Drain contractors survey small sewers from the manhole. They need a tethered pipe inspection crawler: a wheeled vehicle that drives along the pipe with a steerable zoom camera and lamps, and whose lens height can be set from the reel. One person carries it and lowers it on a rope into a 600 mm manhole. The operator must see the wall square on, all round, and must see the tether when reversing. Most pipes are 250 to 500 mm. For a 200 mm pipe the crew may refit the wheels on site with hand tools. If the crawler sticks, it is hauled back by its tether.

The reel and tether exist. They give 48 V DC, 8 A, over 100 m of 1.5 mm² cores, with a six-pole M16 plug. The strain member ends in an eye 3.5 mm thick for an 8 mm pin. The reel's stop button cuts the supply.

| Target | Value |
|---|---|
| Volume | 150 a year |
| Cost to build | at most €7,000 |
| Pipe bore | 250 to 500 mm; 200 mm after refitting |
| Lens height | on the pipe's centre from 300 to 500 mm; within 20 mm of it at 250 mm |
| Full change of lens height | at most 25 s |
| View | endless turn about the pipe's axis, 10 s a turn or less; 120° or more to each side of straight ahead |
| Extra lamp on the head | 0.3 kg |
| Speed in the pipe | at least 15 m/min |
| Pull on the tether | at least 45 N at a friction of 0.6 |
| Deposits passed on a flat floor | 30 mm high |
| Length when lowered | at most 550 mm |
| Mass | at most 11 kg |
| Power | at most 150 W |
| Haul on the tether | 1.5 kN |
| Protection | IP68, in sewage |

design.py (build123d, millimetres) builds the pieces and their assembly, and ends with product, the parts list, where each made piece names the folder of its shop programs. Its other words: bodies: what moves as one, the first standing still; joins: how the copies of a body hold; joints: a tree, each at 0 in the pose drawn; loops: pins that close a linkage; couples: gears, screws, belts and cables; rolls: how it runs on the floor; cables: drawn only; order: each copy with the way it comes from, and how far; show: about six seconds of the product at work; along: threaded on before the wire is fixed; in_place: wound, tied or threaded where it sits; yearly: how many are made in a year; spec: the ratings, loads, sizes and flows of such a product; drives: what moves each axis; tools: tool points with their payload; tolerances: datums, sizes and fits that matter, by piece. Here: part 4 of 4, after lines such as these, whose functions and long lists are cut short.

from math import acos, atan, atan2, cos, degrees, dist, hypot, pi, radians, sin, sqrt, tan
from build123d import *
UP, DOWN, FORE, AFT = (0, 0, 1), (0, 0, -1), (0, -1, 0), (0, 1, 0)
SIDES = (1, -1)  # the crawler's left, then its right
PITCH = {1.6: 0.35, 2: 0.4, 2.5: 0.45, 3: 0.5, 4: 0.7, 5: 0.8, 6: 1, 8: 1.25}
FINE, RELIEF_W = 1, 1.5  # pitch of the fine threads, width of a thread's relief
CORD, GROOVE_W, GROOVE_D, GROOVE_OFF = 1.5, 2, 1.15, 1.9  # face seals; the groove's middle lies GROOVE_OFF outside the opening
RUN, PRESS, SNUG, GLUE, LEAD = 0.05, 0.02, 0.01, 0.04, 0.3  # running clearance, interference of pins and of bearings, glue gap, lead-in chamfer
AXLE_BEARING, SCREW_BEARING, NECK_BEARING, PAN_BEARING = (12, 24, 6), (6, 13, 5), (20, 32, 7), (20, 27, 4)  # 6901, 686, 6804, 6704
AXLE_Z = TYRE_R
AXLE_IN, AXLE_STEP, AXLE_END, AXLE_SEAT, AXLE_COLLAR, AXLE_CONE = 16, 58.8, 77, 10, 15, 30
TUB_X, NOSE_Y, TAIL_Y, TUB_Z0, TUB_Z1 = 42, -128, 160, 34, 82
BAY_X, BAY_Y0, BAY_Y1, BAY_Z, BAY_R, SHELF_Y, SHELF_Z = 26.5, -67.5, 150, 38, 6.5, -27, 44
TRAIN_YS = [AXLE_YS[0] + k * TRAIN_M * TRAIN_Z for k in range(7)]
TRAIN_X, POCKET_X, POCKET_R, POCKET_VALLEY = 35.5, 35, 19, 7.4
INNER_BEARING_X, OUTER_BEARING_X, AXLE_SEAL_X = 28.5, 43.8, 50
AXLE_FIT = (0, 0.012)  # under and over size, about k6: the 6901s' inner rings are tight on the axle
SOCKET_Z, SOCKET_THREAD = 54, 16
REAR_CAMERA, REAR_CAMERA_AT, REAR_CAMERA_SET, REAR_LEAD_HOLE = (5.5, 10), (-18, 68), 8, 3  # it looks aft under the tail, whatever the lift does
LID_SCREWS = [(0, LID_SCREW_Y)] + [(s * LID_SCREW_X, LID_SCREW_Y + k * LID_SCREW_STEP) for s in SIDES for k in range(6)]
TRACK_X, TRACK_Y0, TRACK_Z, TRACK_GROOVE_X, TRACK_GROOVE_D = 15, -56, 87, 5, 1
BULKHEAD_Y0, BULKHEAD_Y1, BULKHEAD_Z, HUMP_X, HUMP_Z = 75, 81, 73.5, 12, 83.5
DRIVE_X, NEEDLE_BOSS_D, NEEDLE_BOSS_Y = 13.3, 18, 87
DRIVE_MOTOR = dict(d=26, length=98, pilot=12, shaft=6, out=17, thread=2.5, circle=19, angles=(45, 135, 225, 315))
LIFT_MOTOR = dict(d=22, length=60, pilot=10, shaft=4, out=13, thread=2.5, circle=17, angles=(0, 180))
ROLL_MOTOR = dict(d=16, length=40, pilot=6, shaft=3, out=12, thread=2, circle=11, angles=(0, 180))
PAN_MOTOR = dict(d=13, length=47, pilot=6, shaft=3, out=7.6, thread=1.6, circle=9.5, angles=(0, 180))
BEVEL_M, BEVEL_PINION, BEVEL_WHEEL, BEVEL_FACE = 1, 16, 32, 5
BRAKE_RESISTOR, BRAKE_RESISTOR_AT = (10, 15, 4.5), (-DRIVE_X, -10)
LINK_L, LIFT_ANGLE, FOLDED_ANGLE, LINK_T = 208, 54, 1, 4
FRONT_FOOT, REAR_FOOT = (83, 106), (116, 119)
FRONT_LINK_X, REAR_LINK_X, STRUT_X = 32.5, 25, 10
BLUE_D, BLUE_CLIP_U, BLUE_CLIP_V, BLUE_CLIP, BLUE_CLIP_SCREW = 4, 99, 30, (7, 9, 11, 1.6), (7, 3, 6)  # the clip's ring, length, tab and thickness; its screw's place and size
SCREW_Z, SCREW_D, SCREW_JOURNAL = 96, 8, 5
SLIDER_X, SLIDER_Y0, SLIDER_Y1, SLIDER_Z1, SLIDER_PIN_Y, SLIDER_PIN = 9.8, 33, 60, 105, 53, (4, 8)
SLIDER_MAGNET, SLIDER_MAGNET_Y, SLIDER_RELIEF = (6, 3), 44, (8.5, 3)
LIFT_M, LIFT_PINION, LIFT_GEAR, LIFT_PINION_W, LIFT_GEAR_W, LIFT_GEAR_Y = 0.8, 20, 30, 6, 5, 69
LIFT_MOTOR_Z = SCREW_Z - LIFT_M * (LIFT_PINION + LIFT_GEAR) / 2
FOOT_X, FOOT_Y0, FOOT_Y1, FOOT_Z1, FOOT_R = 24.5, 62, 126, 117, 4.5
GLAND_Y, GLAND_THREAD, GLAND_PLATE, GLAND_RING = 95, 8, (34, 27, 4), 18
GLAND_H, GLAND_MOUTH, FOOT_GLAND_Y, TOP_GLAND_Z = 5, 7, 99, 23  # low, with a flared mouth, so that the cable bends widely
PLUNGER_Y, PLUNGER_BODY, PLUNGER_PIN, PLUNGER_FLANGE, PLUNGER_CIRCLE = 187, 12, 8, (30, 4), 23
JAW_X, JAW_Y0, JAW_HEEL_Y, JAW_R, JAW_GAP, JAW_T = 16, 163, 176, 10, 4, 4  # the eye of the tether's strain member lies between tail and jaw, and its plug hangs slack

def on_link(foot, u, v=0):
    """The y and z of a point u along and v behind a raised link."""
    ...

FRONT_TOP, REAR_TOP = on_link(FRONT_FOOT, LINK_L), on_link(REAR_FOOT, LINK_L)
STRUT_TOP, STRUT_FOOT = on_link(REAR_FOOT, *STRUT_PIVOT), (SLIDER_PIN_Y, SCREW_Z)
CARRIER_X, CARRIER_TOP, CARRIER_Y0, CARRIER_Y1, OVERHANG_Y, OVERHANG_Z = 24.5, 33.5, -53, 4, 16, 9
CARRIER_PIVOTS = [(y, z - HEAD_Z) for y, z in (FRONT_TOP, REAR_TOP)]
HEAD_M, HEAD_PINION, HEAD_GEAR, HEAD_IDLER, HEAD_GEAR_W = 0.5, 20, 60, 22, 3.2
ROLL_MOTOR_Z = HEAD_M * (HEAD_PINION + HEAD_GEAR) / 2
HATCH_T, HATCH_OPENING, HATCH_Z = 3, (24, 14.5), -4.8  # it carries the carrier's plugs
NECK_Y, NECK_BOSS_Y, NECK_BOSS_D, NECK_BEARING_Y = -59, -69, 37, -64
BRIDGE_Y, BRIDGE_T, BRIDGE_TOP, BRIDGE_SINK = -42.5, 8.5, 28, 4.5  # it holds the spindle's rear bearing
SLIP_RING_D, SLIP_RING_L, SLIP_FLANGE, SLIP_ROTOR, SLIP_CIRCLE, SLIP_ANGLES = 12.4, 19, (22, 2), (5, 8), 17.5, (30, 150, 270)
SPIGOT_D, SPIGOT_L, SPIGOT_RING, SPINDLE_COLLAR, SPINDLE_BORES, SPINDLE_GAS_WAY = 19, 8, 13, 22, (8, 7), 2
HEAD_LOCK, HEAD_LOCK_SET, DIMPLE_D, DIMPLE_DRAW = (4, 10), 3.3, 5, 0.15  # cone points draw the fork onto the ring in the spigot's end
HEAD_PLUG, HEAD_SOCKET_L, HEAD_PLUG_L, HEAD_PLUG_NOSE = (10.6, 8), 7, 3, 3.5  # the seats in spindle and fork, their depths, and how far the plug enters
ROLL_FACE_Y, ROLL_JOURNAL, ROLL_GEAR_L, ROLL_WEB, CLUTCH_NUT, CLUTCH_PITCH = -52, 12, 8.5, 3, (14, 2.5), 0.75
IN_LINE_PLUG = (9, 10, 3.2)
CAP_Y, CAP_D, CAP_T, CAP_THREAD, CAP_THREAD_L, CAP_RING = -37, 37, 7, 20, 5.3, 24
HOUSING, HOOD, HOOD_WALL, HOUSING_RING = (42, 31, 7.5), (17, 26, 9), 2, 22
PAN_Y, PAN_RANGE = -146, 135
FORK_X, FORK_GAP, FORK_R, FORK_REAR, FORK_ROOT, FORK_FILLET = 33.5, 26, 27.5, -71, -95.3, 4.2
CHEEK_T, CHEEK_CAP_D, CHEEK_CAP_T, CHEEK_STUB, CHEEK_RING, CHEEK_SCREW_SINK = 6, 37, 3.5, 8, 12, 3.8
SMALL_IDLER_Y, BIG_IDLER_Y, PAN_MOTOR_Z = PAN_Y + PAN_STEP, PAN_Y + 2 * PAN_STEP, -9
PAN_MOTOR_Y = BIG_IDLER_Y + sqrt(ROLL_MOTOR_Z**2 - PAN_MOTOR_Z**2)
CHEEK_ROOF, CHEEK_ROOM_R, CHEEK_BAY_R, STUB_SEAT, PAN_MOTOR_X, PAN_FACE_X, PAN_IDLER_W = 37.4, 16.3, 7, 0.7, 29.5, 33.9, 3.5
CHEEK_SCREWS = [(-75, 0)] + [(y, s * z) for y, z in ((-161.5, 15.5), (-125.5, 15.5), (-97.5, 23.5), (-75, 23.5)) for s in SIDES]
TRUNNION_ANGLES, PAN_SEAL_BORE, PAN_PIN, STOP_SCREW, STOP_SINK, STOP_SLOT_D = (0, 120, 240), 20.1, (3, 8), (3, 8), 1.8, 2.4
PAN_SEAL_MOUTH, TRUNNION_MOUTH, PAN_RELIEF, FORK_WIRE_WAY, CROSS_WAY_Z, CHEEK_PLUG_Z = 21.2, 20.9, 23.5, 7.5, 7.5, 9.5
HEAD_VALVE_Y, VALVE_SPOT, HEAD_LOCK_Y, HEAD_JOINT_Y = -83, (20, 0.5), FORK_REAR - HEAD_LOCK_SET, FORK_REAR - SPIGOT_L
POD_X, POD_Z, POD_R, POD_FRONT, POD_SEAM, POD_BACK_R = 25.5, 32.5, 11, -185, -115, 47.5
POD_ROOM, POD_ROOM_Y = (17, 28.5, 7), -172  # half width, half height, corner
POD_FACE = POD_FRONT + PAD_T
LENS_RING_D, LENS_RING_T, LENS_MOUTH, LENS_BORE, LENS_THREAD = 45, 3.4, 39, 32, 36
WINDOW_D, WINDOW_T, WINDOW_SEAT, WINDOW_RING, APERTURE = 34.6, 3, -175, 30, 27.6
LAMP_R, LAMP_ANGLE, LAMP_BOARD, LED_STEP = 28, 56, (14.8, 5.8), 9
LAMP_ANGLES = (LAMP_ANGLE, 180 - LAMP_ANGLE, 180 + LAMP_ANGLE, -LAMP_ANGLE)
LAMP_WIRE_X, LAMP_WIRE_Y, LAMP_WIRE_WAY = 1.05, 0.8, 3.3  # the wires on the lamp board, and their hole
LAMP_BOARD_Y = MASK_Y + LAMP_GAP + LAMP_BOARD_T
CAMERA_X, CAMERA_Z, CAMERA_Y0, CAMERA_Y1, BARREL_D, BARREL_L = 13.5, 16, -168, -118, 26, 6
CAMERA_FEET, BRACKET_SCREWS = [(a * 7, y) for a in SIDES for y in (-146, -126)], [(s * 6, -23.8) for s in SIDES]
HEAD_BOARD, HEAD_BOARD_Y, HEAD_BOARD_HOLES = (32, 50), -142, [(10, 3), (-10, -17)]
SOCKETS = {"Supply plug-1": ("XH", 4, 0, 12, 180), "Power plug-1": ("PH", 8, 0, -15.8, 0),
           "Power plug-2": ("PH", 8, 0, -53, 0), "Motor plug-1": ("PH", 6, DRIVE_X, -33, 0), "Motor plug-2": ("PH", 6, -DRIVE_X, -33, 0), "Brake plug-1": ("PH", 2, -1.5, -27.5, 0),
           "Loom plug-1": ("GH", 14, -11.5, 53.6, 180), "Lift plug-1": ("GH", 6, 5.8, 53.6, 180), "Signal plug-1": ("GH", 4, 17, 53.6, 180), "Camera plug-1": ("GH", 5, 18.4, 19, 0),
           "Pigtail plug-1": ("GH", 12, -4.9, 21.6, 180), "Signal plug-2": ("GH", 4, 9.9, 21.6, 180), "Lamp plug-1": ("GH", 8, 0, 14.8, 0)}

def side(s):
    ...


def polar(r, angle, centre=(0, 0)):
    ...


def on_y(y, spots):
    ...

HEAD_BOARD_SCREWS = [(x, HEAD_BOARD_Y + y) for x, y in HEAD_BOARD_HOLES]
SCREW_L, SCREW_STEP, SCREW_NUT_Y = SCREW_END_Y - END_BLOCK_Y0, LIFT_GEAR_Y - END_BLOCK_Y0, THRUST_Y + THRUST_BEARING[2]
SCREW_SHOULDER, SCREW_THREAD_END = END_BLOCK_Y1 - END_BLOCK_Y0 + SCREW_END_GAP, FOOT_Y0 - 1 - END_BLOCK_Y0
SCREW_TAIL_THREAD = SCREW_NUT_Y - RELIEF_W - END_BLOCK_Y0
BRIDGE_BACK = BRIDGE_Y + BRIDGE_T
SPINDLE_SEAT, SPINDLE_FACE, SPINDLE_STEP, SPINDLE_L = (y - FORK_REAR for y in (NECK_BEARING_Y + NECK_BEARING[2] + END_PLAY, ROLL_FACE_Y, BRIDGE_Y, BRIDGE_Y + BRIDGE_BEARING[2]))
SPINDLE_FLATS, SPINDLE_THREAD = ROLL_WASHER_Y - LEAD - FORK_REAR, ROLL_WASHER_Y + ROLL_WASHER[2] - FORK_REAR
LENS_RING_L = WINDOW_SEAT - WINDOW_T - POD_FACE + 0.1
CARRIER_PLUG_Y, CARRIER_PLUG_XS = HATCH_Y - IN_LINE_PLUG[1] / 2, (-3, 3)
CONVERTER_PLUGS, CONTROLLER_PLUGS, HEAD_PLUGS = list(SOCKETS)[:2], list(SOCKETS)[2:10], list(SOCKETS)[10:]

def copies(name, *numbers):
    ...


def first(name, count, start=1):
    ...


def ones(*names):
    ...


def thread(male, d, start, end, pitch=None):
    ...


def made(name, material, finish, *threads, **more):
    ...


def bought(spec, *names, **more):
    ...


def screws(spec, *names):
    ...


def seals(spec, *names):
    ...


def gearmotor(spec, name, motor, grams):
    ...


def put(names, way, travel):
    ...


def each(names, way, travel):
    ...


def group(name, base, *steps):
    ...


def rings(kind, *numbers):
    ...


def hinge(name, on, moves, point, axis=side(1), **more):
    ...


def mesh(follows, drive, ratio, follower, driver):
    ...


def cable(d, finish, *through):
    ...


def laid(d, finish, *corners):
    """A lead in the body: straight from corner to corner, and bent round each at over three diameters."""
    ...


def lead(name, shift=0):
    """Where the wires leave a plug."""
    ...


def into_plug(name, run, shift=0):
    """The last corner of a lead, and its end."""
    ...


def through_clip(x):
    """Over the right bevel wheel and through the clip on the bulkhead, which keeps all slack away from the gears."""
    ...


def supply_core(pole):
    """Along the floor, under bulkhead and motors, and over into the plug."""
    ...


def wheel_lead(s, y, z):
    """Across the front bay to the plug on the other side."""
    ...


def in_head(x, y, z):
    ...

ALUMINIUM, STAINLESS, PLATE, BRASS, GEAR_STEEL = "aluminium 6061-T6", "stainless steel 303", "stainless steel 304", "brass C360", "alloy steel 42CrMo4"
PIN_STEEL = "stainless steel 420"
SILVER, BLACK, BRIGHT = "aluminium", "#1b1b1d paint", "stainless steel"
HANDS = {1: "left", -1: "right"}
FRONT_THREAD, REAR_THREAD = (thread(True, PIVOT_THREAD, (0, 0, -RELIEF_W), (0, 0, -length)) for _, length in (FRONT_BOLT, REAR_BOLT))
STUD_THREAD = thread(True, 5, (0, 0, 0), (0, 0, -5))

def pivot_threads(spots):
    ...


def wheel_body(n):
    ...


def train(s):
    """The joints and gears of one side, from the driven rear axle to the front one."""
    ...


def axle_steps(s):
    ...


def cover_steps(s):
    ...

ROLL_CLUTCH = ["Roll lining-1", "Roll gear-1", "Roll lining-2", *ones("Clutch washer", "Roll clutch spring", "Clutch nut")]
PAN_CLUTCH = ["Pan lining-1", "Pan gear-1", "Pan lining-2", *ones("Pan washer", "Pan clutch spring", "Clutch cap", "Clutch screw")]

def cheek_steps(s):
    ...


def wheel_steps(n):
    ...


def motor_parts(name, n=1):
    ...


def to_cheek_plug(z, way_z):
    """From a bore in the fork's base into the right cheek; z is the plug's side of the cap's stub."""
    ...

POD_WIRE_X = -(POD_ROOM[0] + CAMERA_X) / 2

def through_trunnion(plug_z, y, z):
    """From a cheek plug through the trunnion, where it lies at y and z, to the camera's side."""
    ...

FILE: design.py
def pod_pigtail(z, lane):
    """Past the camera to the head board."""
    return cable(1.5, "grey plastic", *through_trunnion(CHEEK_PLUG_Z * z, -0.8, 1.2 * z), ("pod", in_head(POD_WIRE_X, CAMERA_Y1 - 3, lane), AFT),
                 ("pod", in_head(POD_WIRE_X + 4.5 - z, POD_SEAM + 5, 14 + z), (0.3, 0, 1)), ("pod", lead("Pigtail plug-1", 2 + 2 * z), FORE))


def in_carrier(*through):
    return [("carrier", in_head(*point), way) for point, way in through]


def carrier_plug(x, end):
    """Where the wires enter the upper (1) or lower (-1) end of a plug on the hatch."""
    return (x, CARRIER_PLUG_Y, HATCH_Z + end * IN_LINE_PLUG[0] / 2), (0, 0, -end)


def hatch_loop(s, z):
    """Slack beside the slip ring, so that the hatch comes out with its plugs."""
    return ((9 * s, -14, z + 3.5), FORE), ((11 * s, -24, z), DOWN), ((9.5 * s, -14, z - 3.5), AFT)


def lamp_run(angle, shift, pole):
    """The loop over the head board lets the camera stand out of the shell while the plug goes in."""
    x, z = polar(LAMP_WIRE_X * pole, angle + 90, polar(LAMP_R - LAMP_WIRE_Y, angle))
    s, top = x / abs(x), 25.6 + 1.2 * (z > 0)
    low = [((x * 1.02, POD_ROOM_Y + 7, -12), UP), ((x * 1.02, POD_ROOM_Y + 3, 15), UP)] if z < 0 else []
    through = [((x, LAMP_BOARD_Y, z), AFT), ((x, POD_ROOM_Y, z), AFT), *low, ((s * 13 + pole / 2, POD_ROOM_Y + 14, top), AFT), ((s * 13 + pole / 2, POD_SEAM - 12, top), AFT),
               ((s * 7 - pole / 2, POD_SEAM - 12, top), FORE), ((s * 7 - pole / 2, HEAD_BOARD_Y + 3, top), FORE)]
    return cable(0.8, "red plastic" if pole > 0 else "black plastic", *[("pod", in_head(*point), way) for point, way in through], ("pod", lead("Lamp plug-1", shift + 0.6 * pole), AFT))


product = {
    "name": "Pipe inspection crawler with camera lift",
    "yearly": 150,
    "pieces": {
        **made("Tub", ALUMINIUM, SILVER), **made("Left cover", ALUMINIUM, SILVER), **made("Right cover", ALUMINIUM, SILVER), **made("Lid", ALUMINIUM, SILVER),
        **made("Bulkhead", ALUMINIUM, SILVER), **made("Rope lug", ALUMINIUM, SILVER),
        **made("Axle", STAINLESS, BRIGHT), **made("Axle gear", GEAR_STEEL, "steel"), **made("Idler", GEAR_STEEL, "steel"),
        **made("Wheel hub", STAINLESS, BRIGHT), **made("Wheel spacer", ALUMINIUM, SILVER), **made("Rim", ALUMINIUM, SILVER), **made("Tyre", "rubber NBR", "black rubber"), **made("Hub disc", ALUMINIUM, SILVER),
        **made("Foot block", ALUMINIUM, SILVER, *pivot_threads((FRONT_FOOT, REAR_FOOT))), **made("Gland plate", ALUMINIUM, SILVER), **made("Tow jaw", ALUMINIUM, SILVER),
        **made("Lead screw", PLATE, BRIGHT, thread(True, SCREW_D, (0, 0, SCREW_SHOULDER), (0, 0, SCREW_THREAD_END)), thread(True, SCREW_BEARING[0], (0, 0, SCREW_L), (0, 0, SCREW_TAIL_THREAD))),
        **made("Slider", BRASS, "brass", thread(False, SCREW_D, (0, SLIDER_Y0, SCREW_Z), (0, SLIDER_Y1 - SLIDER_RELIEF[1], SCREW_Z))), **made("End block", BRASS, "brass"),
        **made("Screw gear", BRASS, "brass"), **made("Lift pinion", GEAR_STEEL, "steel"),
        **made("Strut", PLATE, BRIGHT), **made("Strut spacer", STAINLESS, BRIGHT), **made("Cross pin", PIN_STEEL, BRIGHT),
        **made("Front link", PLATE, BRIGHT), **made("Rear link", PLATE, BRIGHT), **made("Cable guard", ALUMINIUM, SILVER),
        **made("Front pivot", BRASS, "brass", FRONT_THREAD), **made("Rear pivot", BRASS, "brass", REAR_THREAD), **made("Pivot sleeve", STAINLESS, BRIGHT),
        **made("Carrier", ALUMINIUM, SILVER, *pivot_threads(CARRIER_PIVOTS), thread(False, CAP_THREAD, (0, CAP_Y, CARRIER_TOP), (0, CAP_Y, ROLL_MOTOR_Z), FINE)),
        **made("Carrier hatch", ALUMINIUM, SILVER), **made("Neck plate", ALUMINIUM, SILVER), **made("Motor bridge", ALUMINIUM, SILVER), **made("Rear housing", ALUMINIUM, BLACK),
        **made("Service cap", ALUMINIUM, BLACK, thread(True, CAP_THREAD, (0, 0, -RELIEF_W), (0, 0, -CAP_THREAD_L), FINE)),
        **made("Spindle", STAINLESS, BRIGHT, thread(True, ROLL_JOURNAL, (0, 0, SPINDLE_STEP), (0, 0, SPINDLE_THREAD), CLUTCH_PITCH)),
        **made("Clutch cap", STAINLESS, BRIGHT), **made("Clutch washer", PLATE, BRIGHT), **made("Pan washer", PLATE, BRIGHT),
        **made("Roll gear", BRASS, "brass"), **made("Pan gear", BRASS, "brass"), **made("Head pinion", STAINLESS, BRIGHT), **made("Big idler", BRASS, "brass"), **made("Small idler", BRASS, "brass"),
        **made("Fork", ALUMINIUM, SILVER), **made("Cheek cover", ALUMINIUM, SILVER), **made("Cheek cap", STAINLESS, BRIGHT),
        **made("Gear trunnion", STAINLESS, BRIGHT), **made("Wire trunnion", STAINLESS, BRIGHT),
        **made("Pod shell", ALUMINIUM, SILVER, thread(False, LENS_THREAD, (0, POD_FACE, 0), (0, WINDOW_SEAT - 1.7, 0), FINE)), **made("Pod back", ALUMINIUM, SILVER),
        **made("Lens ring", STAINLESS, BRIGHT, thread(True, LENS_THREAD, (0, 0, -RELIEF_W), (0, 0, -LENS_RING_L), FINE)),
        **made("Lamp window", "acrylic", "clear"), **made("Lamp mask", "acrylic", "black plastic"), **made("Camera bracket", "aluminium 5052-H32", SILVER),
        **made("Converter board", "FR4", "green plastic"), **made("Controller board", "FR4", "green plastic"), **made("Head board", "FR4", "green plastic"),
        **made("Lamp board", "FR4", "black plastic"),

        **gearmotor("DC motor 26 mm, 24 V 25 W, with 53:1 planetary gearhead and Hall encoder", "Drive motor", DRIVE_MOTOR, 260),
        **gearmotor("DC motor 22 mm, 24 V 10 W, with 24:1 planetary gearhead and Hall encoder", "Lift motor", LIFT_MOTOR, 115),
        **gearmotor("DC motor 16 mm, 24 V 2.5 W, with 370:1 planetary gearhead and Hall encoder", "Roll motor", ROLL_MOTOR, 42),
        **gearmotor("DC motor 13 mm, 12 V 1.5 W, with 350:1 planetary gearhead and Hall encoder", "Pan motor", PAN_MOTOR, 32),
        **bought("hardened bevel gear, module 1, 32 teeth", "Bevel wheel", material="steel C45", finish="blackened steel"),
        **bought("hardened bevel gear, module 1, 16 teeth, with ground 8 mm hub and flatted 6 mm bore", "Bevel pinion", material="steel C45", finish="blackened steel"),
        **bought("10x zoom block camera, 1080p, 12 V 3 W", "Zoom camera", finish="black plastic", grams=85,
                 threads=[thread(False, 2, (x, y, s * CAMERA_Z), (x, y, s * (CAMERA_Z - 5))) for s, spots in ((-1, CAMERA_FEET), (1, HEAD_BOARD_SCREWS)) for x, y in spots]),
        **bought("waterproof camera module 5.5 mm with LED ring, 5 V 0.5 W", "Rear camera", finish="stainless steel", grams=2),
        **bought("sapphire window 34.6 x 3", "Lens window", finish="clear", material="glass", grams=11),
        **bought("white LED 3535, 3 V 1 W", "Lamp LED", finish="#d8d060 plastic", grams=0.1),
        **bought("capsule slip ring 12.4 mm, 12 ways of 2 A", "Slip ring stator", "Slip ring rotor", finish="black plastic", grams=5),
        **bought("blind-mating plug, 8 poles of 2 A, oval 10.5 x 7.9", "Head plug", finish="black plastic", grams=1),
        **bought("blind-mating socket, 8 poles of 2 A, oval 10.5 x 7.9", "Head socket", finish="black plastic", grams=1),
        **bought("keyed in-line socket and plug, 8 poles of 1 A at 1 mm", "Carrier plug", "Cheek plug", finish="white plastic", grams=0.4),
        **bought("thick-film power resistor TO-220, 27 ohm 35 W", "Brake resistor", finish="black plastic", grams=2),
        **bought("epoxy potting resin", "Lamp potting", finish="black plastic", grams=0.1),
        **bought("silicone gap pad 44 x 14 x 3, 3 W/mK", "Heat pad", material="silicone", finish="grey rubber"),
        **bought("sealed six-pole panel socket M16 x 1, 60 V 5 A", "Tether socket", finish=BRIGHT, grams=35, threads=[thread(True, SOCKET_THREAD, (0, 0, 0), (0, 0, -12), FINE)]),
        **bought("potted cable gland M8 x 1 with seal and flared mouth, for 4 mm cable", "Gland", finish=BRIGHT, grams=3, threads=[thread(True, GLAND_THREAD, (0, 0, 0), (0, 0, -4), FINE)]),
        **bought("stainless P-clip with rubber lining, for 4 mm cable", "Cable clip", finish=BRIGHT, grams=1.5),
        **bought("adhesive cable clip 10 x 6 x 5", "Lead clip", material="PA6", finish="white plastic"),
        **bought("silica gel capsule 10 x 12", "Dryer", finish="white plastic", grams=1),
        **bought("gas fill valve M5 with seal and 15 mm cap", "Body valve", finish=BRIGHT, grams=7, threads=[STUD_THREAD]),
        **bought("gas fill valve M5 with seal and 7 mm cap", "Head valve", finish=BRIGHT, grams=3, threads=[STUD_THREAD]),
        **bought("screw plug M5 with seal and hexagon socket", "Drain plug", finish=BRIGHT, grams=4, threads=[STUD_THREAD]),
        **bought("ball stud M5", "Ball stud", finish=BRIGHT, grams=4, threads=[STUD_THREAD]),
        **bought("flanged index plunger, 8 mm pin, 8 mm stroke", "Tow plunger", finish=BRIGHT, grams=38),
        **bought("flanged index plunger, 8 mm pin, 8 mm stroke", "Tow plunger knob", finish="black plastic", grams=4),
        **bought("BEARING 6901", "Axle bearing inner ring", "Axle bearing outer ring"), **bought("BEARING 6900", "Bridge bearing inner ring", "Bridge bearing outer ring"),
        **bought("BEARING 686", "Screw bearing inner ring", "Screw bearing outer ring"), **bought("BEARING 6804", "Neck bearing inner ring", "Neck bearing outer ring"),
        **bought("thin ball bearing 6704, 20 x 27 x 4", "Pan bearing inner ring", "Pan bearing outer ring", finish="steel", grams=3),
        **bought("thrust ball bearing F6-12M, 6 x 12 x 4.5", "Thrust bearing housing washer", "Thrust bearing shaft washer", finish="steel", grams=1),
        **bought("drawn cup needle bearing HK0808, 8 x 12 x 8", "Needle bearing", finish="steel", grams=3),
        **bought("disc spring DIN 2093 C 25 x 12.2 x 0.7, 1.6 high when free", "Roll clutch spring", material="spring steel", finish="blackened steel", flexible=True),
        **bought("disc spring DIN 2093 C 20 x 10.2 x 0.5, 1.15 high when free", "Pan clutch spring", material="spring steel", finish="blackened steel", flexible=True),
        **bought("greased carbon-fabric friction washer 22 x 12.2 x 0.5", "Roll lining", finish="black plastic", grams=0.1),
        **bought("greased carbon-fabric friction washer 22.2 x 18.2 x 0.5", "Pan lining", finish="black plastic", grams=0.1),
        **bought("thin nut M12 x 0.75, 14 across flats, 2.5 high", "Clutch nut", finish=BRIGHT, grams=1.2, threads=[thread(False, ROLL_JOURNAL, (0, 0, 0), (0, 0, CLUTCH_NUT[1]), CLUTCH_PITCH)]),
        **bought("sintered bronze bush 8 x 10 x 6", "Idler bush", material="sintered bronze", finish="bronze"),
        **bought("sintered bronze bush 6 x 8 x 4", "Strut head bush", material="sintered bronze", finish="bronze"),
        **bought("sintered bronze bush 4 x 6 x 4", "Strut foot bush", material="sintered bronze", finish="bronze"),
        **bought("cable bushing, PTFE tube 5.5 x 4.5 x 17", "Wire sleeve", material="PTFE", finish="white plastic"),
        **bought("parallel key DIN 6885 3 x 3 x 8", "Wheel key", "Bevel key", finish="steel"), **bought("parallel key DIN 6885 4 x 4 x 8", "Gear key", finish="steel"),
        **bought("parallel key DIN 6885 2 x 2 x 6", "Spindle key", finish="steel"), **bought("DIN6799 8", "Bevel clip"), **bought("MAGNET 6x3", "Slider magnet"),
        **bought("ISO2338 8x16", "Idler pin"), **screws("ISO2338 4x8", "Slider pin"), **screws("ISO2338 3x8", "Small idler pin", "Lid dowel"), **screws("ISO2338 3x16", "Wheel pin", "Hub pin"),
        **bought("pull dowel DIN 7979 D 4 x 12, with an M3 thread in its outer end", "Bulkhead dowel", finish="steel", grams=0.9),
        **bought("ISO2338 2x6", "Dowel"), **bought("ISO7040 M6", "Screw nut"),
        **bought("spacer 5 x 2.7 x 2.5", "Board spacer", material="PA6", finish="white plastic"), **bought("spacer 4 x 2.2 x 2.5", "Head board spacer", material="PA6", finish="white plastic"),
        **{name[:-2]: {"bought": f"JST {series} socket and plug, {poles} poles", "finish": "white plastic", "grams": 1} for name, (series, poles, *_) in SOCKETS.items()},
        **seals("double-lip shaft seal 12 x 22 x 7", "Axle seal"), **seals("double-lip shaft seal 8 x 14 x 4", "Screw seal"), **seals("double-lip shaft seal 20 x 30 x 4", "Neck seal"),
        **seals("O-ring of 1.5 mm cord, 185 bore", "Cover seal"), **seals("O-ring of 1.5 mm cord, 170 bore", "Lid seal"), **seals("O-ring of 1.5 mm cord, 80 bore", "Foot seal"),
        **seals("O-ring of 1.5 mm cord, 41 bore", "Carrier seal"), **seals("O-ring of 1.5 mm cord, 72 bore", "Cheek seal"), **seals("O-ring of 1.5 mm cord, 56 bore", "Pod seal"),
        **seals("O-ring of 1.5 mm cord, 23 bore", "Hatch seal"), **seals("rubber grommet 7 x 5", "Rotor grommet"),
        **{name: {"bought": f"ORING {bore}x{CORD}"} for name, bore in (("Gland plate ring", GLAND_RING), ("Service cap ring", CAP_RING), ("Rear housing ring", HOUSING_RING),
           ("Cheek cap ring", CHEEK_RING), ("Spindle ring", SPIGOT_RING), ("Trunnion ring", 17), ("Window ring", WINDOW_RING))},
        **bought("self-sealing cap screw M3 x 8, with an O-ring in its head", "Stop screw", finish=BRIGHT, grams=0.8, threads=[thread(True, STOP_SCREW[0], (0, 0, 0), (0, 0, -STOP_SCREW[1]))]),
        **bought("ORING 3.5x1", "Stub ring"),
        **screws("ISO4762 M3x12", "Lid screw", "Bulkhead screw"), **screws("ISO4762 M3x10", "Cover screw"), **screws("ISO4762 M3x8", "Neck screw"),
        **screws("ISO4762 M2.5x8", "Drive motor screw", "Lift motor screw", "Board screw", "Low neck screw"), **screws("ISO4762 M2.5x6", "Cheek screw", "Bracket screw"),
        **screws("ISO4762 M2.5x10", "Pod screw"), **screws("ISO4762 M2.5x14", "Trunnion screw"), **screws("ISO4762 M2x8", "Head board screw", "Roll motor screw"),
        **screws("ISO4762 M2x6", "Camera screw"), **screws("ISO4762 M2x4", "Slip ring screw"), **screws("ISO4762 M1.6x4", "Pan motor screw"),
        **screws("ISO7380 M3x10", "Lug screw", "Strut screw"), **screws("ISO7380 M4x8", "Cross pin screw"), **screws("ISO7380 M3x6", "Cable clip screw"),
        **screws("ISO7380 M2.5x8", "Gland plate screw", "End block screw", "Guard screw", "Plunger screw"),
        **screws("ISO7380 M2.5x12", "Rear housing screw"), **screws("ISO10642 M5x35", "Wheel screw"), **screws("ISO10642 M4x12", "Foot screw"),
        **screws("ISO10642 M4x16", "Jaw screw"), **screws("ISO10642 M3x14", "Cheek cap screw"), **screws("ISO10642 M3x8", "Clutch screw"), **screws("ISO10642 M2.5x8", "Hatch screw"),
        **screws("ISO4026 M3x4", "Gear set screw"),
        **bought("cone point set screw ISO 4027 M4 x 10", "Head set screw", finish=BRIGHT, grams=0.6, threads=[thread(True, HEAD_LOCK[0], (0, 0, 0), (0, 0, HEAD_LOCK[0] / 2 - HEAD_LOCK[1]))]),
    },
    "bodies": {
        "chassis": ["Tub-1"],
        "left front wheel": wheel_body(1), "left rear wheel": wheel_body(2), "right front wheel": wheel_body(3), "right rear wheel": wheel_body(4),
        **{f"{HANDS[s]} idler {n}": [f"Idler-{n + 5 * (s < 0)}", f"Idler bush-{n + 5 * (s < 0)}"] for s in SIDES for n in range(1, 6)},
        **{f"{HANDS[s]} motor": [f"{name}-{1 + (s < 0)}" for name in ("Drive motor shaft", "Bevel pinion")] for s in SIDES},
        "lift motor": ones("Lift motor shaft", "Lift pinion"),
        "lead screw": ones("Lead screw", "Screw gear", "Gear set screw", "Screw bearing inner ring", "Thrust bearing shaft washer", "Screw nut"),
        "slider": ones("Slider", "Slider magnet") + first("Slider pin", 2),
        "struts": ones("Strut spacer") + [copy for name in ("Strut", "Strut screw", "Strut head bush", "Strut foot bush") for copy in first(name, 2)],
        "rear arm": first("Rear link", 2) + first("Cross pin", 2) + first("Cross pin screw", 4) + ones("Cable guard", "Cable clip", "Cable clip screw") + first("Guard screw", 8),
        "left front link": ["Front link-1"], "right front link": ["Front link-2"],
        "carrier": [*ones("Carrier", "Neck plate", "Carrier seal", "Service cap", "Service cap ring", "Rear housing", "Rear housing ring", "Dryer", "Neck seal", "Motor bridge",
                          "Roll motor", "Slip ring stator", "Carrier hatch", "Hatch seal", "Neck bearing outer ring", "Bridge bearing outer ring"), "Gland-2",
                    *first("Rear housing screw", 4), *first("Hatch screw", 4), *first("Slip ring screw", 3), *first("Carrier plug", 2),
                    *[copy for name in ("Neck screw", "Low neck screw", "Dowel", "Roll motor screw") for copy in first(name, 2)],
                    *[copy for name in ("Rear pivot", "Front pivot", "Pivot sleeve") for copy in copies(name, 3, 4)]],
        "roll motor": ones("Roll motor shaft", "Head pinion"),
        "fork": [*ROLL_CLUTCH, *ones("Fork", "Spindle", "Spindle ring", "Spindle key", "Head socket", "Neck bearing inner ring", "Bridge bearing inner ring",
                                     "Slip ring rotor", "Rotor grommet", "Head valve", "Pan motor", "Small idler pin", "Stop screw", "Head plug"),
                 *[copy for name in ("Head set screw", "Pan bearing outer ring", "Cheek cover", "Cheek seal", "Cheek cap", "Cheek cap ring", "Stub ring", "Cheek cap screw", "Pan motor screw",
                                     "Cheek plug") for copy in first(name, 2)], *first("Cheek screw", 2 * len(CHEEK_SCREWS))],
        "pan motor": ["Pan motor shaft-1", "Head pinion-2"], "big idler": ["Big idler-1"], "small idler": ["Small idler-1"],
        "pod": [*ones("Pod shell", "Pod back", "Pod seal", "Gear trunnion", "Wire trunnion", "Wire sleeve",
                      "Lens ring", "Lens window", "Window ring", "Zoom camera", "Camera bracket", "Head board"), *PAN_CLUTCH,
                *[copy for name in ("Trunnion ring", "Pod screw", "Lamp board", "Lamp potting", "Lamp mask", "Lamp window", "Camera screw") for copy in first(name, 4)],
                *[copy for name in ("Bracket screw", "Head board spacer", "Head board screw", "Pan bearing inner ring") for copy in first(name, 2)],
                *first("Trunnion screw", 6), *first("Lamp LED", 8), *copies("Dowel", 3, 4), *HEAD_PLUGS],
    },
    "tolerances": {"Axle": {"datums": [[0, AXLE_COLLAR / 2 - LEAD, TRAIN_X], [0, AXLE_BEARING[0] / 2, OUTER_BEARING_X]],
                            "features": [{"at": [0, AXLE_BEARING[0] / 2, x + AXLE_BEARING[2] / 2], "size": list(AXLE_FIT)} for x in (INNER_BEARING_X, OUTER_BEARING_X)]}},
    # Wheel screws, pivot bolts, link screws, set screws and the clutches' nut and screw are set with low-strength threadlocker, which is not listed as a join
    "joins": [
        *[[f"{pin} pin-{n}", f"Wheel {seat}-{(n + 1) // 2}", "press"] for pin, seat in (("Hub", "hub"), ("Wheel", "spacer")) for n in range(1, 9)],
        *[[f"Bevel pinion-{n}", f"Drive motor shaft-{n}", "glue"] for n in (1, 2)], *[[copy, "Bulkhead-1", "press"] for copy in first("Needle bearing", 2)],
        ["Heat pad-1", "Tub-1", "glue"], ["Heat pad-2", "Lid-1", "glue"], ["Brake resistor-1", "Tub-1", "glue"], *[[copy, "Tub-1", "press"] for copy in first("Lid dowel", 2)],
        ["Head socket-1", "Spindle-1", "glue"], ["Head plug-1", "Fork-1", "glue"],
        *[[copy, "Carrier hatch-1", "glue"] for copy in first("Carrier plug", 2)], *[[copy, "Fork-1", "glue"] for copy in first("Cheek plug", 2)],
        *[[f"Tyre-{n}", f"Rim-{n}", "overmould"] for n in range(1, 5)],
        *[[f"Axle bearing inner ring-{n}", f"Axle-{(n - 1) % 4 + 1}", "press"] for n in range(1, 9)],
        *[[f"Axle seal-{n}", f"{'Left' if n < 3 else 'Right'} cover-1", "press"] for n in range(1, 5)],

        *[[f"Idler pin-{n}", "Tub-1", "press"] for n in range(1, 11)], *[[f"Idler bush-{n}", f"Idler-{n}", "press"] for n in range(1, 11)],
        *[[f"Bevel clip-{n}", f"Axle-{2 * n}", "snap"] for n in (1, 2)],
        ["Lift pinion-1", "Lift motor shaft-1", "glue"], ["Head pinion-1", "Roll motor shaft-1", "glue"], ["Head pinion-2", "Pan motor shaft-1", "glue"],
        *[[f"Strut {end} bush-{n}", f"Strut-{n}", "press"] for end in ("head", "foot") for n in (1, 2)],
        ["Lead clip-1", "Bulkhead-1", "glue"], ["Wire sleeve-1", "Wire trunnion-1", "press"],
        ["Screw bearing outer ring-1", "Foot block-1", "press"], ["Screw bearing inner ring-1", "Lead screw-1", "press"], ["Screw seal-1", "Foot block-1", "press"],
        ["Slider magnet-1", "Slider-1", "glue"], *[[copy, "Slider-1", "press"] for copy in first("Slider pin", 2)],
        *[[copy, "Neck plate-1", "press"] for copy in ones("Neck bearing outer ring", "Neck seal")], ["Bridge bearing outer ring-1", "Motor bridge-1", "press"],
        *[[copy, "Spindle-1", "press"] for copy in ones("Neck bearing inner ring", "Bridge bearing inner ring", "Rotor grommet")], ["Slip ring rotor-1", "Rotor grommet-1", "press"],
        *[[copy, "Fork-1", "press"] for copy in first("Pan bearing outer ring", 2) + ["Small idler pin-1"]],
        ["Pan bearing inner ring-1", "Gear trunnion-1", "press"], ["Pan bearing inner ring-2", "Wire trunnion-1", "press"],
        *[[f"Dowel-{n}", "Carrier-1" if n < 3 else "Pod shell-1", "press"] for n in range(1, 5)], ["Rear camera-1", "Tub-1", "glue"], ["Dryer-1", "Rear housing-1", "glue"],
        *[[copy, "Pod shell-1", "glue"] for name in ("Lamp board", "Lamp potting", "Lamp mask", "Lamp window") for copy in first(name, 4)],
        *[[f"Lamp window-{n}", f"Lamp mask-{n}", "glue"] for n in range(1, 5)],
        *[[f"Lamp LED-{n}", f"Lamp board-{(n + 1) // 2}", "solder"] for n in range(1, 9)],
        *[[plug, f"{name} board-1", "solder"] for name, names in (("Converter", CONVERTER_PLUGS), ("Controller", CONTROLLER_PLUGS), ("Head", HEAD_PLUGS)) for plug in names],
    ],
    "joints": [
        *[hinge(name, "chassis", name.replace("wheels", "rear wheel"), (s * POCKET_X, y, AXLE_Z)) for s in SIDES for (name, _), y in zip(train(s), TRAIN_YS[::-1])],
        *[hinge(f"{HANDS[s]} motor", "chassis", f"{HANDS[s]} motor", (s * DRIVE_X, BULKHEAD_Y0, AXLE_Z), AFT) for s in SIDES],
        hinge("lift", "chassis", "rear arm", (0, *REAR_FOOT), side(-1), range=[FOLDED_ANGLE - LIFT_ANGLE, 0]),
        hinge("carrier level", "rear arm", "carrier", (0, *REAR_TOP)),
        *[hinge(f"{HANDS[s]} front link", "chassis", f"{HANDS[s]} front link", (s * FRONT_LINK_X, *FRONT_FOOT)) for s in SIDES],
        hinge("struts", "rear arm", "struts", (0, *STRUT_TOP)),
        {"name": "slider", "type": "slide", "on": "chassis", "moves": "slider", "at": [0, *STRUT_FOOT], "axis": list(AFT)},
        hinge("lead screw", "chassis", "lead screw", (0, FOOT_Y0, SCREW_Z), AFT), hinge("lift motor", "chassis", "lift motor", (0, BULKHEAD_Y1, LIFT_MOTOR_Z), AFT),
        hinge("head roll", "carrier", "fork", in_head(0, NECK_Y, 0), FORE), hinge("roll motor", "carrier", "roll motor", in_head(0, BRIDGE_Y, ROLL_MOTOR_Z), FORE),
        hinge("head pan", "fork", "pod", in_head(0, PAN_Y, 0), side(-1), range=[-PAN_RANGE, PAN_RANGE]),
        hinge("small idler", "fork", "small idler", in_head(FORK_X, SMALL_IDLER_Y, 0), side(-1)), hinge("big idler", "fork", "big idler", in_head(FORK_X, BIG_IDLER_Y, 0), side(-1)),
        hinge("pan motor", "fork", "pan motor", in_head(PAN_MOTOR_X, PAN_MOTOR_Y, PAN_MOTOR_Z), side(-1)),
    ],
    "loops": [
        *[{"between": [f"{HANDS[s]} front link", "carrier"], "at": [s * FRONT_LINK_X, *FRONT_TOP], "axis": list(side(1))} for s in SIDES],
        {"between": ["struts", "slider"], "at": [0, *STRUT_FOOT], "axis": list(side(1))},
    ],
    "couples": [
        *[mesh(after[0], before[0], -1, after[1], before[1]) for s in SIDES for before, after in zip(train(s), train(s)[1:])],
        *[mesh(f"{HANDS[s]} motor", f"{HANDS[s]} wheels", s * BEVEL_WHEEL / BEVEL_PINION, f"Bevel pinion-{1 + (s < 0)}", f"Bevel wheel-{1 + (s < 0)}") for s in SIDES],
        mesh("lead screw", "slider", -360 / PITCH[SCREW_D], "Lead screw-1", "Slider-1"),
        mesh("lift motor", "lead screw", -LIFT_GEAR / LIFT_PINION, "Lift pinion-1", "Screw gear-1"),
        mesh("roll motor", "head roll", -HEAD_GEAR / HEAD_PINION, "Head pinion-1", "Roll gear-1"),
        mesh("small idler", "head pan", -HEAD_GEAR / HEAD_IDLER, "Small idler-1", "Pan gear-1"),
        mesh("big idler", "small idler", -HEAD_IDLER / HEAD_GEAR, "Big idler-1", "Small idler-1"),
        mesh("pan motor", "big idler", -HEAD_GEAR / HEAD_PINION, "Head pinion-2", "Big idler-1"),
    ],
    "drives": [
        # 40 mN m x 53 x 2 at 71 %, from 6000 rpm
        *[{"joint": f"{HANDS[s]} wheels", "by": motor_parts("Drive", 1 + (s < 0)), "rated": 3, "peak": 4.5, "speed": 340, "brake": False} for s in SIDES],
        # 12 mN m x 24 x 1.5 at 76 %, from 8000 rpm: 185 N at the slider with a friction of 0.2, on 40 mm of lever when folded; the screw locks itself
        # Past the folded end the lever grows to 135 mm and the current limit drops to 0.5 A: stalled against a pipe's crown, the struts carry 550 to 750 N
        {"joint": "lift", "by": motor_parts("Lift"), "rated": 7, "peak": 12.5, "speed": 2.9, "brake": False},
        # The gearheads bear 0.3 and 0.2 N m steadily and 0.45 and 0.3 briefly: 1.35 and 0.9 N m at the joints. Each clutch is set against a torque gauge, by its nut or screw,
        # to slip at 1.05 and 0.7 N m within 10 %. With the greased linings' friction of 0.15 that is 405 N on two radii of 8.55 mm, and 225 N on two of 10.1 mm
        {"joint": "head roll", "by": motor_parts("Roll"), "rated": 0.8, "peak": 0.9, "speed": 50, "brake": False},
        {"joint": "head pan", "by": motor_parts("Pan"), "rated": 0.45, "peak": 0.6, "speed": 40, "brake": False},
    ],
    "tools": [{"on": "Pod shell-1", "at": list(in_head(0, POD_FRONT, 0)), "payload_kg": 0.3}],
    "rolls": {"along": list(FORE), "wheels": [[joint, f"Tyre-{n}"] for n, joint in enumerate(("left front wheel", "left wheels", "right front wheel", "right wheels"), 1)]},
    # Supply: 48 V, 8 A from the reel, whose stop button cuts it and with it every drive, through the tether socket to the converter board's 4 A fuse.
    # With every drive at its limit the crawler takes 146 W: 3.7 A at 39 V after 100 m of 1.5 mm2 cores, on two contacts of 3 A a pole.
    # 24 V, 5 A, converter board: the controller's four DRV8871 bridges, each limited to its motor's peak current (wheels 2 A, lift 0.9 A folded and 0.5 A above), or its gearhead's (roll 0.1 A).
    # The power plug has three contacts of 2 A for 24 V and four for the return of both rails, 6.2 A.
    # Above 27 V a comparator switches the brake resistor on: it takes 1 A, and the tyres skid before a haul on the tether makes more.
    # 12 V, 1.2 A, converter board, behind a 1.6 A fuse: through the blue cable and the slip ring, on two cores and contacts each way, to the head board, the zoom camera and the lamps.
    # 3.3 V, 0.1 A, controller: processor, RS-485, four encoders, the lift's two Hall switches, inclinometer, pressure sensor; 5 V, 0.15 A: rear camera, video switches and driver.
    # The feeds of the rear camera and the roll encoder have resettable fuses of 0.2 and 0.1 A.
    # 3.3 V, 0.05 A, head board: its processor, RS-485, the pan encoder, an inclinometer, and the pressure sensor for head and carrier.
    # Wheel and lift motors with their encoders: a six-core lead each to the controller. Roll motor and its encoder: the blue cable and a carrier plug. Rear camera: its own lead and plug.
    # Pan motor and its encoder: the head board's DRV8871, limited to 0.12 A, by a cheek plug. Lamps: its 7 V, 0.6 A converter, a pair of wires each, dimmed by a switch in their return.
    # The lift's Hall switches trip about 8 mm before the slider's ends, and its encoder counts the rest. The pan encoder counts from the stop screw, which is sought at low voltage, so that the motor stalls before the clutch slips.
    # The roll angle is read from the two inclinometers, with the pan at 0; its encoder counts from there.
    # The blue cable is a 4 mm drag-chain cable of 14 cores. It is clipped to the guard's back, in the middle plane, clear of the struts and behind both cross pins.
    # Its free lengths are 95 mm below the clip and 89 mm above: nothing slides or rubs, and their tightest bend over the lift's range is about 28 mm, 7 diameters.
    # The pod's pigtail lies in the trunnion's seat while the pod goes into the fork, and is pinned into the cheek plugs in the open cheek.
    # The slip ring's leads are soldered to the head socket in front of the spindle, and their slack lies in its bore.
    # The head goes on blind: the key clocks the fork, and the plug, which is fixed in it, enters the socket in the spindle over the last 3.5 mm.
    # Eight poles cross the roll joint: RS-485, the video and its own return, and two each for 12 V and its return, which take two of the slip ring's ways a pole.
    # RS-485 and video: tether socket, controller, blue cable, carrier plug, slip ring, head plug, cheek plug; then the head board, or the camera by a coaxial lead. Both go up the tether as balanced pairs.
    # The processors' watchdogs stop the motors if commands cease.
    "cables": [
        *[supply_core(pole) for pole in (-3.75, -1.25, 1.25, 3.75)],
        # every lead between tub and lid has a loop, and lets the lid rise 80 mm or more
        laid(3, "red plastic", *into_plug("Power plug-1", 10)[::-1], (23, -63, 66), (23, -43, 64), (-23, -42.5, 63), (-23, -65.5, 61), *into_plug("Power plug-2", 9.7)),
        wheel_lead(1, -57.5, 57), wheel_lead(-1, -54.5, 54),
        laid(1.5, "red plastic", (BRAKE_RESISTOR_AT[0], BRAKE_RESISTOR_AT[1] - BRAKE_RESISTOR[1] / 2, BAY_Z + 2.5), (BRAKE_RESISTOR_AT[0], -24.6, BAY_Z + 2.5), (-24, -24.6, 53), (-24, -24.6, 67.5),
             (24.5, -24.6, 67.5), (24.5, -50, 68), (1.5, -50, 68), (1.5, -40, 65), *into_plug("Brake plug-1", 5)),
        laid(2, "grey plastic", (-2, TAIL_Y - 12, SOCKET_Z + 2), (-2, 141, SOCKET_Z + 2), (-19.5, 129, 72), *through_clip(-19.5), (-20, 58, 72), (-20, 20, 72), (-4, 20, 71), (-4, 59, 71.5), *into_plug("Signal plug-1", 7.4)),
        laid(2, "black plastic", (-10, 137, LIFT_MOTOR_Z + 1), (-21.8, 137, LIFT_MOTOR_Z + 1), *through_clip(-21.8), (-22.5, 58, 72), (-22.5, 16, 72), (7.5, 16, 72), (7.5, 59, 71.5), *into_plug("Lift plug-1", 7.4)),
        laid(1.2, "black plastic", *on_y(TAIL_Y - REAR_CAMERA_SET, [REAR_CAMERA_AT]), *on_y(BAY_Y1 - 4, [REAR_CAMERA_AT]), (-24, 132, 74), *through_clip(-23.8), (-24.8, 58, 72), (-24.8, -14, 72), (-16, -14, 72),
             *into_plug("Camera plug-1", 10)),
        cable(3, "grey plastic", ("chassis", (0, FOOT_GLAND_Y, FOOT_Z1), DOWN), ("chassis", (8, 97, 103), (1, 0, -1)), ("chassis", (16, 96, 88), (0, -0.2, -1)),
              ("chassis", (17, 83, 77), FORE), ("chassis", (16.5, 72, 77), FORE), ("chassis", lead("Loom plug-1"), FORE)),
        cable(BLUE_D, "#1c3490 rubber", ("chassis", (0, FOOT_GLAND_Y, FOOT_Z1), UP), ("chassis", (0, FOOT_GLAND_Y, FOOT_Z1 + GLAND_PLATE[2] + GLAND_H), UP),
              *[("rear arm", (0, *on_link(REAR_FOOT, u, v)), (0, *on_link((0, 0), 1, slope))) for u, v, slope in
                ((58, BLUE_CLIP_V, 0.2), (BLUE_CLIP_U - BLUE_CLIP[1] / 2, BLUE_CLIP_V, 0), (BLUE_CLIP_U + BLUE_CLIP[1] / 2, BLUE_CLIP_V, 0))],
              ("carrier", in_head(0, OVERHANG_Y + GLAND_H, TOP_GLAND_Z), FORE), ("carrier", in_head(0, OVERHANG_Y - 4, TOP_GLAND_Z), FORE)),
        *[cable(1.5, "grey plastic", *in_carrier(((s, OVERHANG_Y - 4, TOP_GLAND_Z), FORE), ((6 * s, 8.5, 17), (s, -0.4, -1)), ((8.6 * s, 2, 14.6), FORE), *hatch_loop(s, 5),
                                                 carrier_plug(x, 1))) for s, x in zip((-1, 1), CARRIER_PLUG_XS)],
        cable(1.5, "grey plastic", *in_carrier(((0, BRIDGE_BACK + SLIP_FLANGE[1] + SLIP_RING_L, 0), AFT), ((0, -10.5, -5), DOWN), ((-4, -20, -9), FORE), ((0, -25, -11), side(1)),
                                               ((-1, -12, -12.5), AFT), carrier_plug(CARRIER_PLUG_XS[0], -1))),
        cable(1.5, "black plastic", *in_carrier(((0, -4, ROLL_MOTOR_Z - ROLL_MOTOR["d"] / 2 + 1), DOWN), ((4, -8, 6), (1, -1, -1)), *hatch_loop(1, -4), carrier_plug(CARRIER_PLUG_XS[1], -1))),
        cable(1.5, "grey plastic", ("fork", in_head(0, BRIDGE_BACK - SLIP_ROTOR[1], 0), FORE), ("fork", in_head(0, ROLL_FACE_Y + 4, 0), FORE),
              *[("fork", in_head(2.9 * x, ROLL_FACE_Y - 1.5 - 1.8 * k, 2.9 * z), (-z, -0.4, x)) for k in range(9) for x, z in [polar(1, 90 * k)]],
              ("fork", in_head(0, HEAD_JOINT_Y + HEAD_SOCKET_L, 0), FORE)),
        cable(1.5, "grey plastic", ("fork", in_head(0, HEAD_JOINT_Y - HEAD_PLUG_L, 0), FORE), ("fork", in_head(0, PAN_MOTOR_Y, 4), (-0.3, -0.2, 1)),
              ("fork", in_head(-8, PAN_MOTOR_Y, CROSS_WAY_Z + 1), side(-1)), *to_cheek_plug(1, CROSS_WAY_Z)),
        cable(1.5, "black plastic", ("fork", in_head(PAN_MOTOR_X - PAN_MOTOR["length"], PAN_MOTOR_Y, PAN_MOTOR_Z), side(-1)), *to_cheek_plug(-1, PAN_MOTOR_Z)),
        pod_pigtail(1, 8), pod_pigtail(-1, -2),
        cable(1, "blue plastic", *through_trunnion(CHEEK_PLUG_Z - 3.5, 0, 0), ("pod", in_head(POD_WIRE_X, CAMERA_Y1 - 6, 3), AFT), ("pod", in_head(-10, POD_SEAM + 1, 3), side(1)),
              ("pod", in_head(-5, CAMERA_Y1, 3), FORE)),
        cable(1, "white plastic", ("pod", in_head(SOCKETS["Signal plug-2"][2], CAMERA_Y1, 11), AFT), ("pod", in_head(SOCKETS["Signal plug-2"][2], POD_SEAM + 4, 16.5), UP),
              ("pod", lead("Signal plug-2"), FORE)),
        *[lamp_run(angle, shift, pole) for angle, shift in zip(LAMP_ANGLES, (1.25, -1.25, -3.75, 3.75)) for pole in SIDES],
    ],
    "order": [
        {"put": ["Tub-1"]}, put(["Brake resistor-1"], UP, 50), put(ones("Tether socket", "Rear camera"), AFT, 15), put(first("Lid dowel", 2), UP, 10), *axle_steps(1), *axle_steps(-1),
        group("motors", "Bulkhead-1", put(first("Needle bearing", 2), AFT, 15), put(motor_parts("Drive", 1), FORE, 25), put(motor_parts("Drive", 2), FORE, 25), put(first("Drive motor screw", 8), AFT, 20),
              put(motor_parts("Lift"), AFT, 20), put(first("Lift motor screw", 2), FORE, 15), put(["Lift pinion-1"], FORE, 10),
              put(first("Bevel pinion", 2), AFT, 15), put(["Lead clip-1"], UP, 10)),
        {"put": ["@motors"], "path": [[0, -8, 0], [0, 0, 60]]}, *cover_steps(1), *cover_steps(-1),
        put(ones("Body valve", "Drain plug"), side(1), 10),
        group("converter", "Converter board-1", put(CONVERTER_PLUGS, UP, 10)), put(first("Board spacer", 4) + ["Heat pad-1"], UP, 45), put(["@converter"], UP, 45), put(first("Board screw", 4), UP, 45),
        group("foot", "Foot block-1", put(rings("Screw", 1), FORE, 30), put(["Screw seal-1"], FORE, 10), {"put": ["Screw gear-1"], "path": [[0, -1.1, 0], [0, 0, -30]]},
              put(["Lead screw-1"], FORE, 50), put(["Gear set screw-1"], DOWN, 10),
              {"put": ones("Thrust bearing housing washer", "Thrust bearing shaft washer"), "path": [[0, 13.5, 0], [0, 0, -20]]}, {"put": ["Screw nut-1"], "path": [[0, 9, 0], [0, 0, -20]]},
              group("slider", "Slider-1", put(["Slider magnet-1"], DOWN, 5), put(["Slider pin-1"], side(1), 6), put(["Slider pin-2"], side(-1), 6),
                    *[group(f"strut {n}", f"Strut-{n}", put([f"Strut head bush-{n}", f"Strut foot bush-{n}"], side(1), 6)) for n in (1, 2)], put(["@strut 1"], side(1), 6),
                    put(["Strut spacer-1"], side(-1), 6), put(["@strut 2"], side(-1), 6), put(["Strut screw-1"], side(1), 12), put(["Strut screw-2"], side(-1), 12)),
              put(["@slider"], FORE, 130), put(["Gland plate ring-1"], UP, 5), put(["Gland plate-1"], UP, 15), put(first("Gland plate screw", 4) + ["Gland-1"], UP, 15),
              put(ones("Tow plunger", "Tow plunger knob"), UP, 30), put(first("Plunger screw", 4), UP, 25), put(copies("Ball stud", 3, 4), UP, 10),
              put(["Tow jaw-1"], DOWN, 15), put(first("Jaw screw", 2), DOWN, 20)),
        group("lid", "Lid-1", put(["Foot seal-1"], UP, 10), put(["@foot"], UP, 25), put(first("Foot screw", 6), DOWN, 15), put(["End block-1"], FORE, 25),
              put(first("End block screw", 2), UP, 15), group("controller", "Controller board-1", put(CONTROLLER_PLUGS, DOWN, 10)),
              put(first("Board spacer", 4, 5) + ["Heat pad-2"], DOWN, 10), put(["@controller"], DOWN, 15), put(first("Board screw", 4, 5), DOWN, 15)),
        put(["Lid seal-1"], UP, 15), put(["@lid"], UP, 80), put(first("Lid screw", len(LID_SCREWS)), UP, 20),

        group("roll drive", "Motor bridge-1", put(rings("Bridge", 1), FORE, 10), put(motor_parts("Roll"), AFT, 15), put(first("Roll motor screw", 2), FORE, 15), put(["Head pinion-1"], FORE, 6),
              put(ones("Slip ring stator", "Slip ring rotor"), AFT, 45), put(first("Slip ring screw", 3), AFT, 25)),
        group("spindle", "Spindle-1", put(rings("Neck", 1), FORE, 25), *each(["Rotor grommet-1", *ROLL_CLUTCH], AFT, 20)),
        group("neck", "Neck plate-1", put(["Neck seal-1"], FORE, 10), put(["@spindle"], AFT, 30), put(["@roll drive"], AFT, 20), *each(ones("Head socket", "Spindle ring"), FORE, 10),
              put(["Spindle key-1"], side(1), 10)),
        group("carrier", "Carrier-1", put(first("Dowel", 2) + ["Carrier seal-1"], FORE, 10),
              put(["@neck"], FORE, 65), put(first("Neck screw", 2) + first("Low neck screw", 2), FORE, 15),
              put(["Gland-2"], AFT, 10), put(ones("Service cap ring", "Rear housing ring"), UP, 5), put(["Service cap-1"], UP, 10),
              group("rear housing", "Rear housing-1", put(["Dryer-1"], DOWN, 20)), put(["@rear housing"], UP, 10), put(first("Rear housing screw", 4), UP, 15),
              group("hatch", "Carrier hatch-1", put(first("Carrier plug", 2) + ["Hatch seal-1"], FORE, 15)), put(["@hatch"], AFT, 25), put(first("Hatch screw", 4), AFT, 20)),
        put(["Cross pin-1"], side(1), 50),
        put(["Rear link-1"], side(1), 15), put(ones("Rear pivot", "Cross pin screw"), side(1), 15), put(["Cross pin-2"], side(-1), 15), put(["Cross pin screw-2"], side(1), 12),
        put(["Rear link-2"], side(-1), 15), put(["Rear pivot-2", *copies("Cross pin screw", 3, 4)], side(-1), 15),
        put(["Cable guard-1"], (0, *on_link((0, 0), 0, 1)), 20), put(first("Guard screw", 4), side(1), 12), put(first("Guard screw", 4, 5), side(-1), 12),
        *each(ones("Cable clip", "Cable clip screw"), (0, *on_link((0, 0), 0, 1)), 15), put(["@carrier"], FORE, 40),
        *[step for s in SIDES for k in [s < 0] for step in (put(copies("Rear pivot", 3 + k), side(s), 15), put(copies("Pivot sleeve", 1 + k, 3 + k), side(s), 15),
                                                            put(copies("Front link", 1 + k), side(s), 15), put(copies("Front pivot", 1 + k, 3 + k), side(s), 25))],

        group("camera", "Pod back-1", put(["Camera bracket-1"], FORE, 10), put(first("Bracket screw", 2), FORE, 10), put(["Zoom camera-1"], FORE, 40), put(first("Camera screw", 4), DOWN, 12),
              put(first("Head board spacer", 2), UP, 20), group("head board", "Head board-1", put(HEAD_PLUGS, UP, 10)), put(["@head board"], UP, 20), put(first("Head board screw", 2), UP, 15)),
        group("pod", "Pod shell-1", *each(ones("Window ring", "Lens window", "Lens ring"), FORE, 15),
              *[step for n in range(1, 5) for step in (group(f"lamp {n}", f"Lamp board-{n}", put(first("Lamp LED", 2, 2 * n - 1), FORE, 5)), put([f"@lamp {n}"], FORE, 10))],
              {"put": first("Lamp potting", 4), "in_place": "poured"}, put(first("Lamp mask", 4), FORE, 10), put(first("Lamp window", 4), FORE, 10), put(copies("Dowel", 3, 4) + ["Pod seal-1"], AFT, 10),
              put(["@camera"], AFT, 65), put(first("Pod screw", 4), AFT, 20)),
        group("head", "Fork-1", put(["Head plug-1"], AFT, 20), put(motor_parts("Pan"), side(-1), 80), put(first("Pan motor screw", 2) + ["Small idler pin-1"], side(1), 12), put(["Head pinion-2"], side(1), 8),
              put(["@pod"], FORE, 80), *cheek_steps(1), *cheek_steps(-1), put(["Head valve-1"], UP, 10)),
        put(["@head"], FORE, 15), put(["Head set screw-1"], UP, 25), put(["Head set screw-2"], DOWN, 25),
        *[step for n in range(1, 5) for step in wheel_steps(n)],
    ],
    "show": [
        {"move": {"lift": FOLDED_ANGLE - LIFT_ANGLE}, "seconds": 1.2}, {"light": True, "seconds": 0.2}, {"move": {"roll": 300}, "seconds": 1.4},
        {"move": {"lift": 0}, "seconds": 1.2}, {"move": {"head pan": 90}, "seconds": 0.7}, {"move": {"head roll": 360}, "seconds": 1.6},
        {"move": {"head pan": -PAN_RANGE}, "seconds": 0.9}, {"move": {"head pan": 0}, "seconds": 0.6},
    ],
    "spec": {"grams": 9200, "size": [210, 397, 309], "volts": 48, "watts": 150, "ip": 68,
             "loads": [{"on": "Tow plunger-1", "newtons": 1500, "way": list(AFT), "at": [0, PLUNGER_Y, TRACK_Z - JAW_GAP / 2]}]},
}
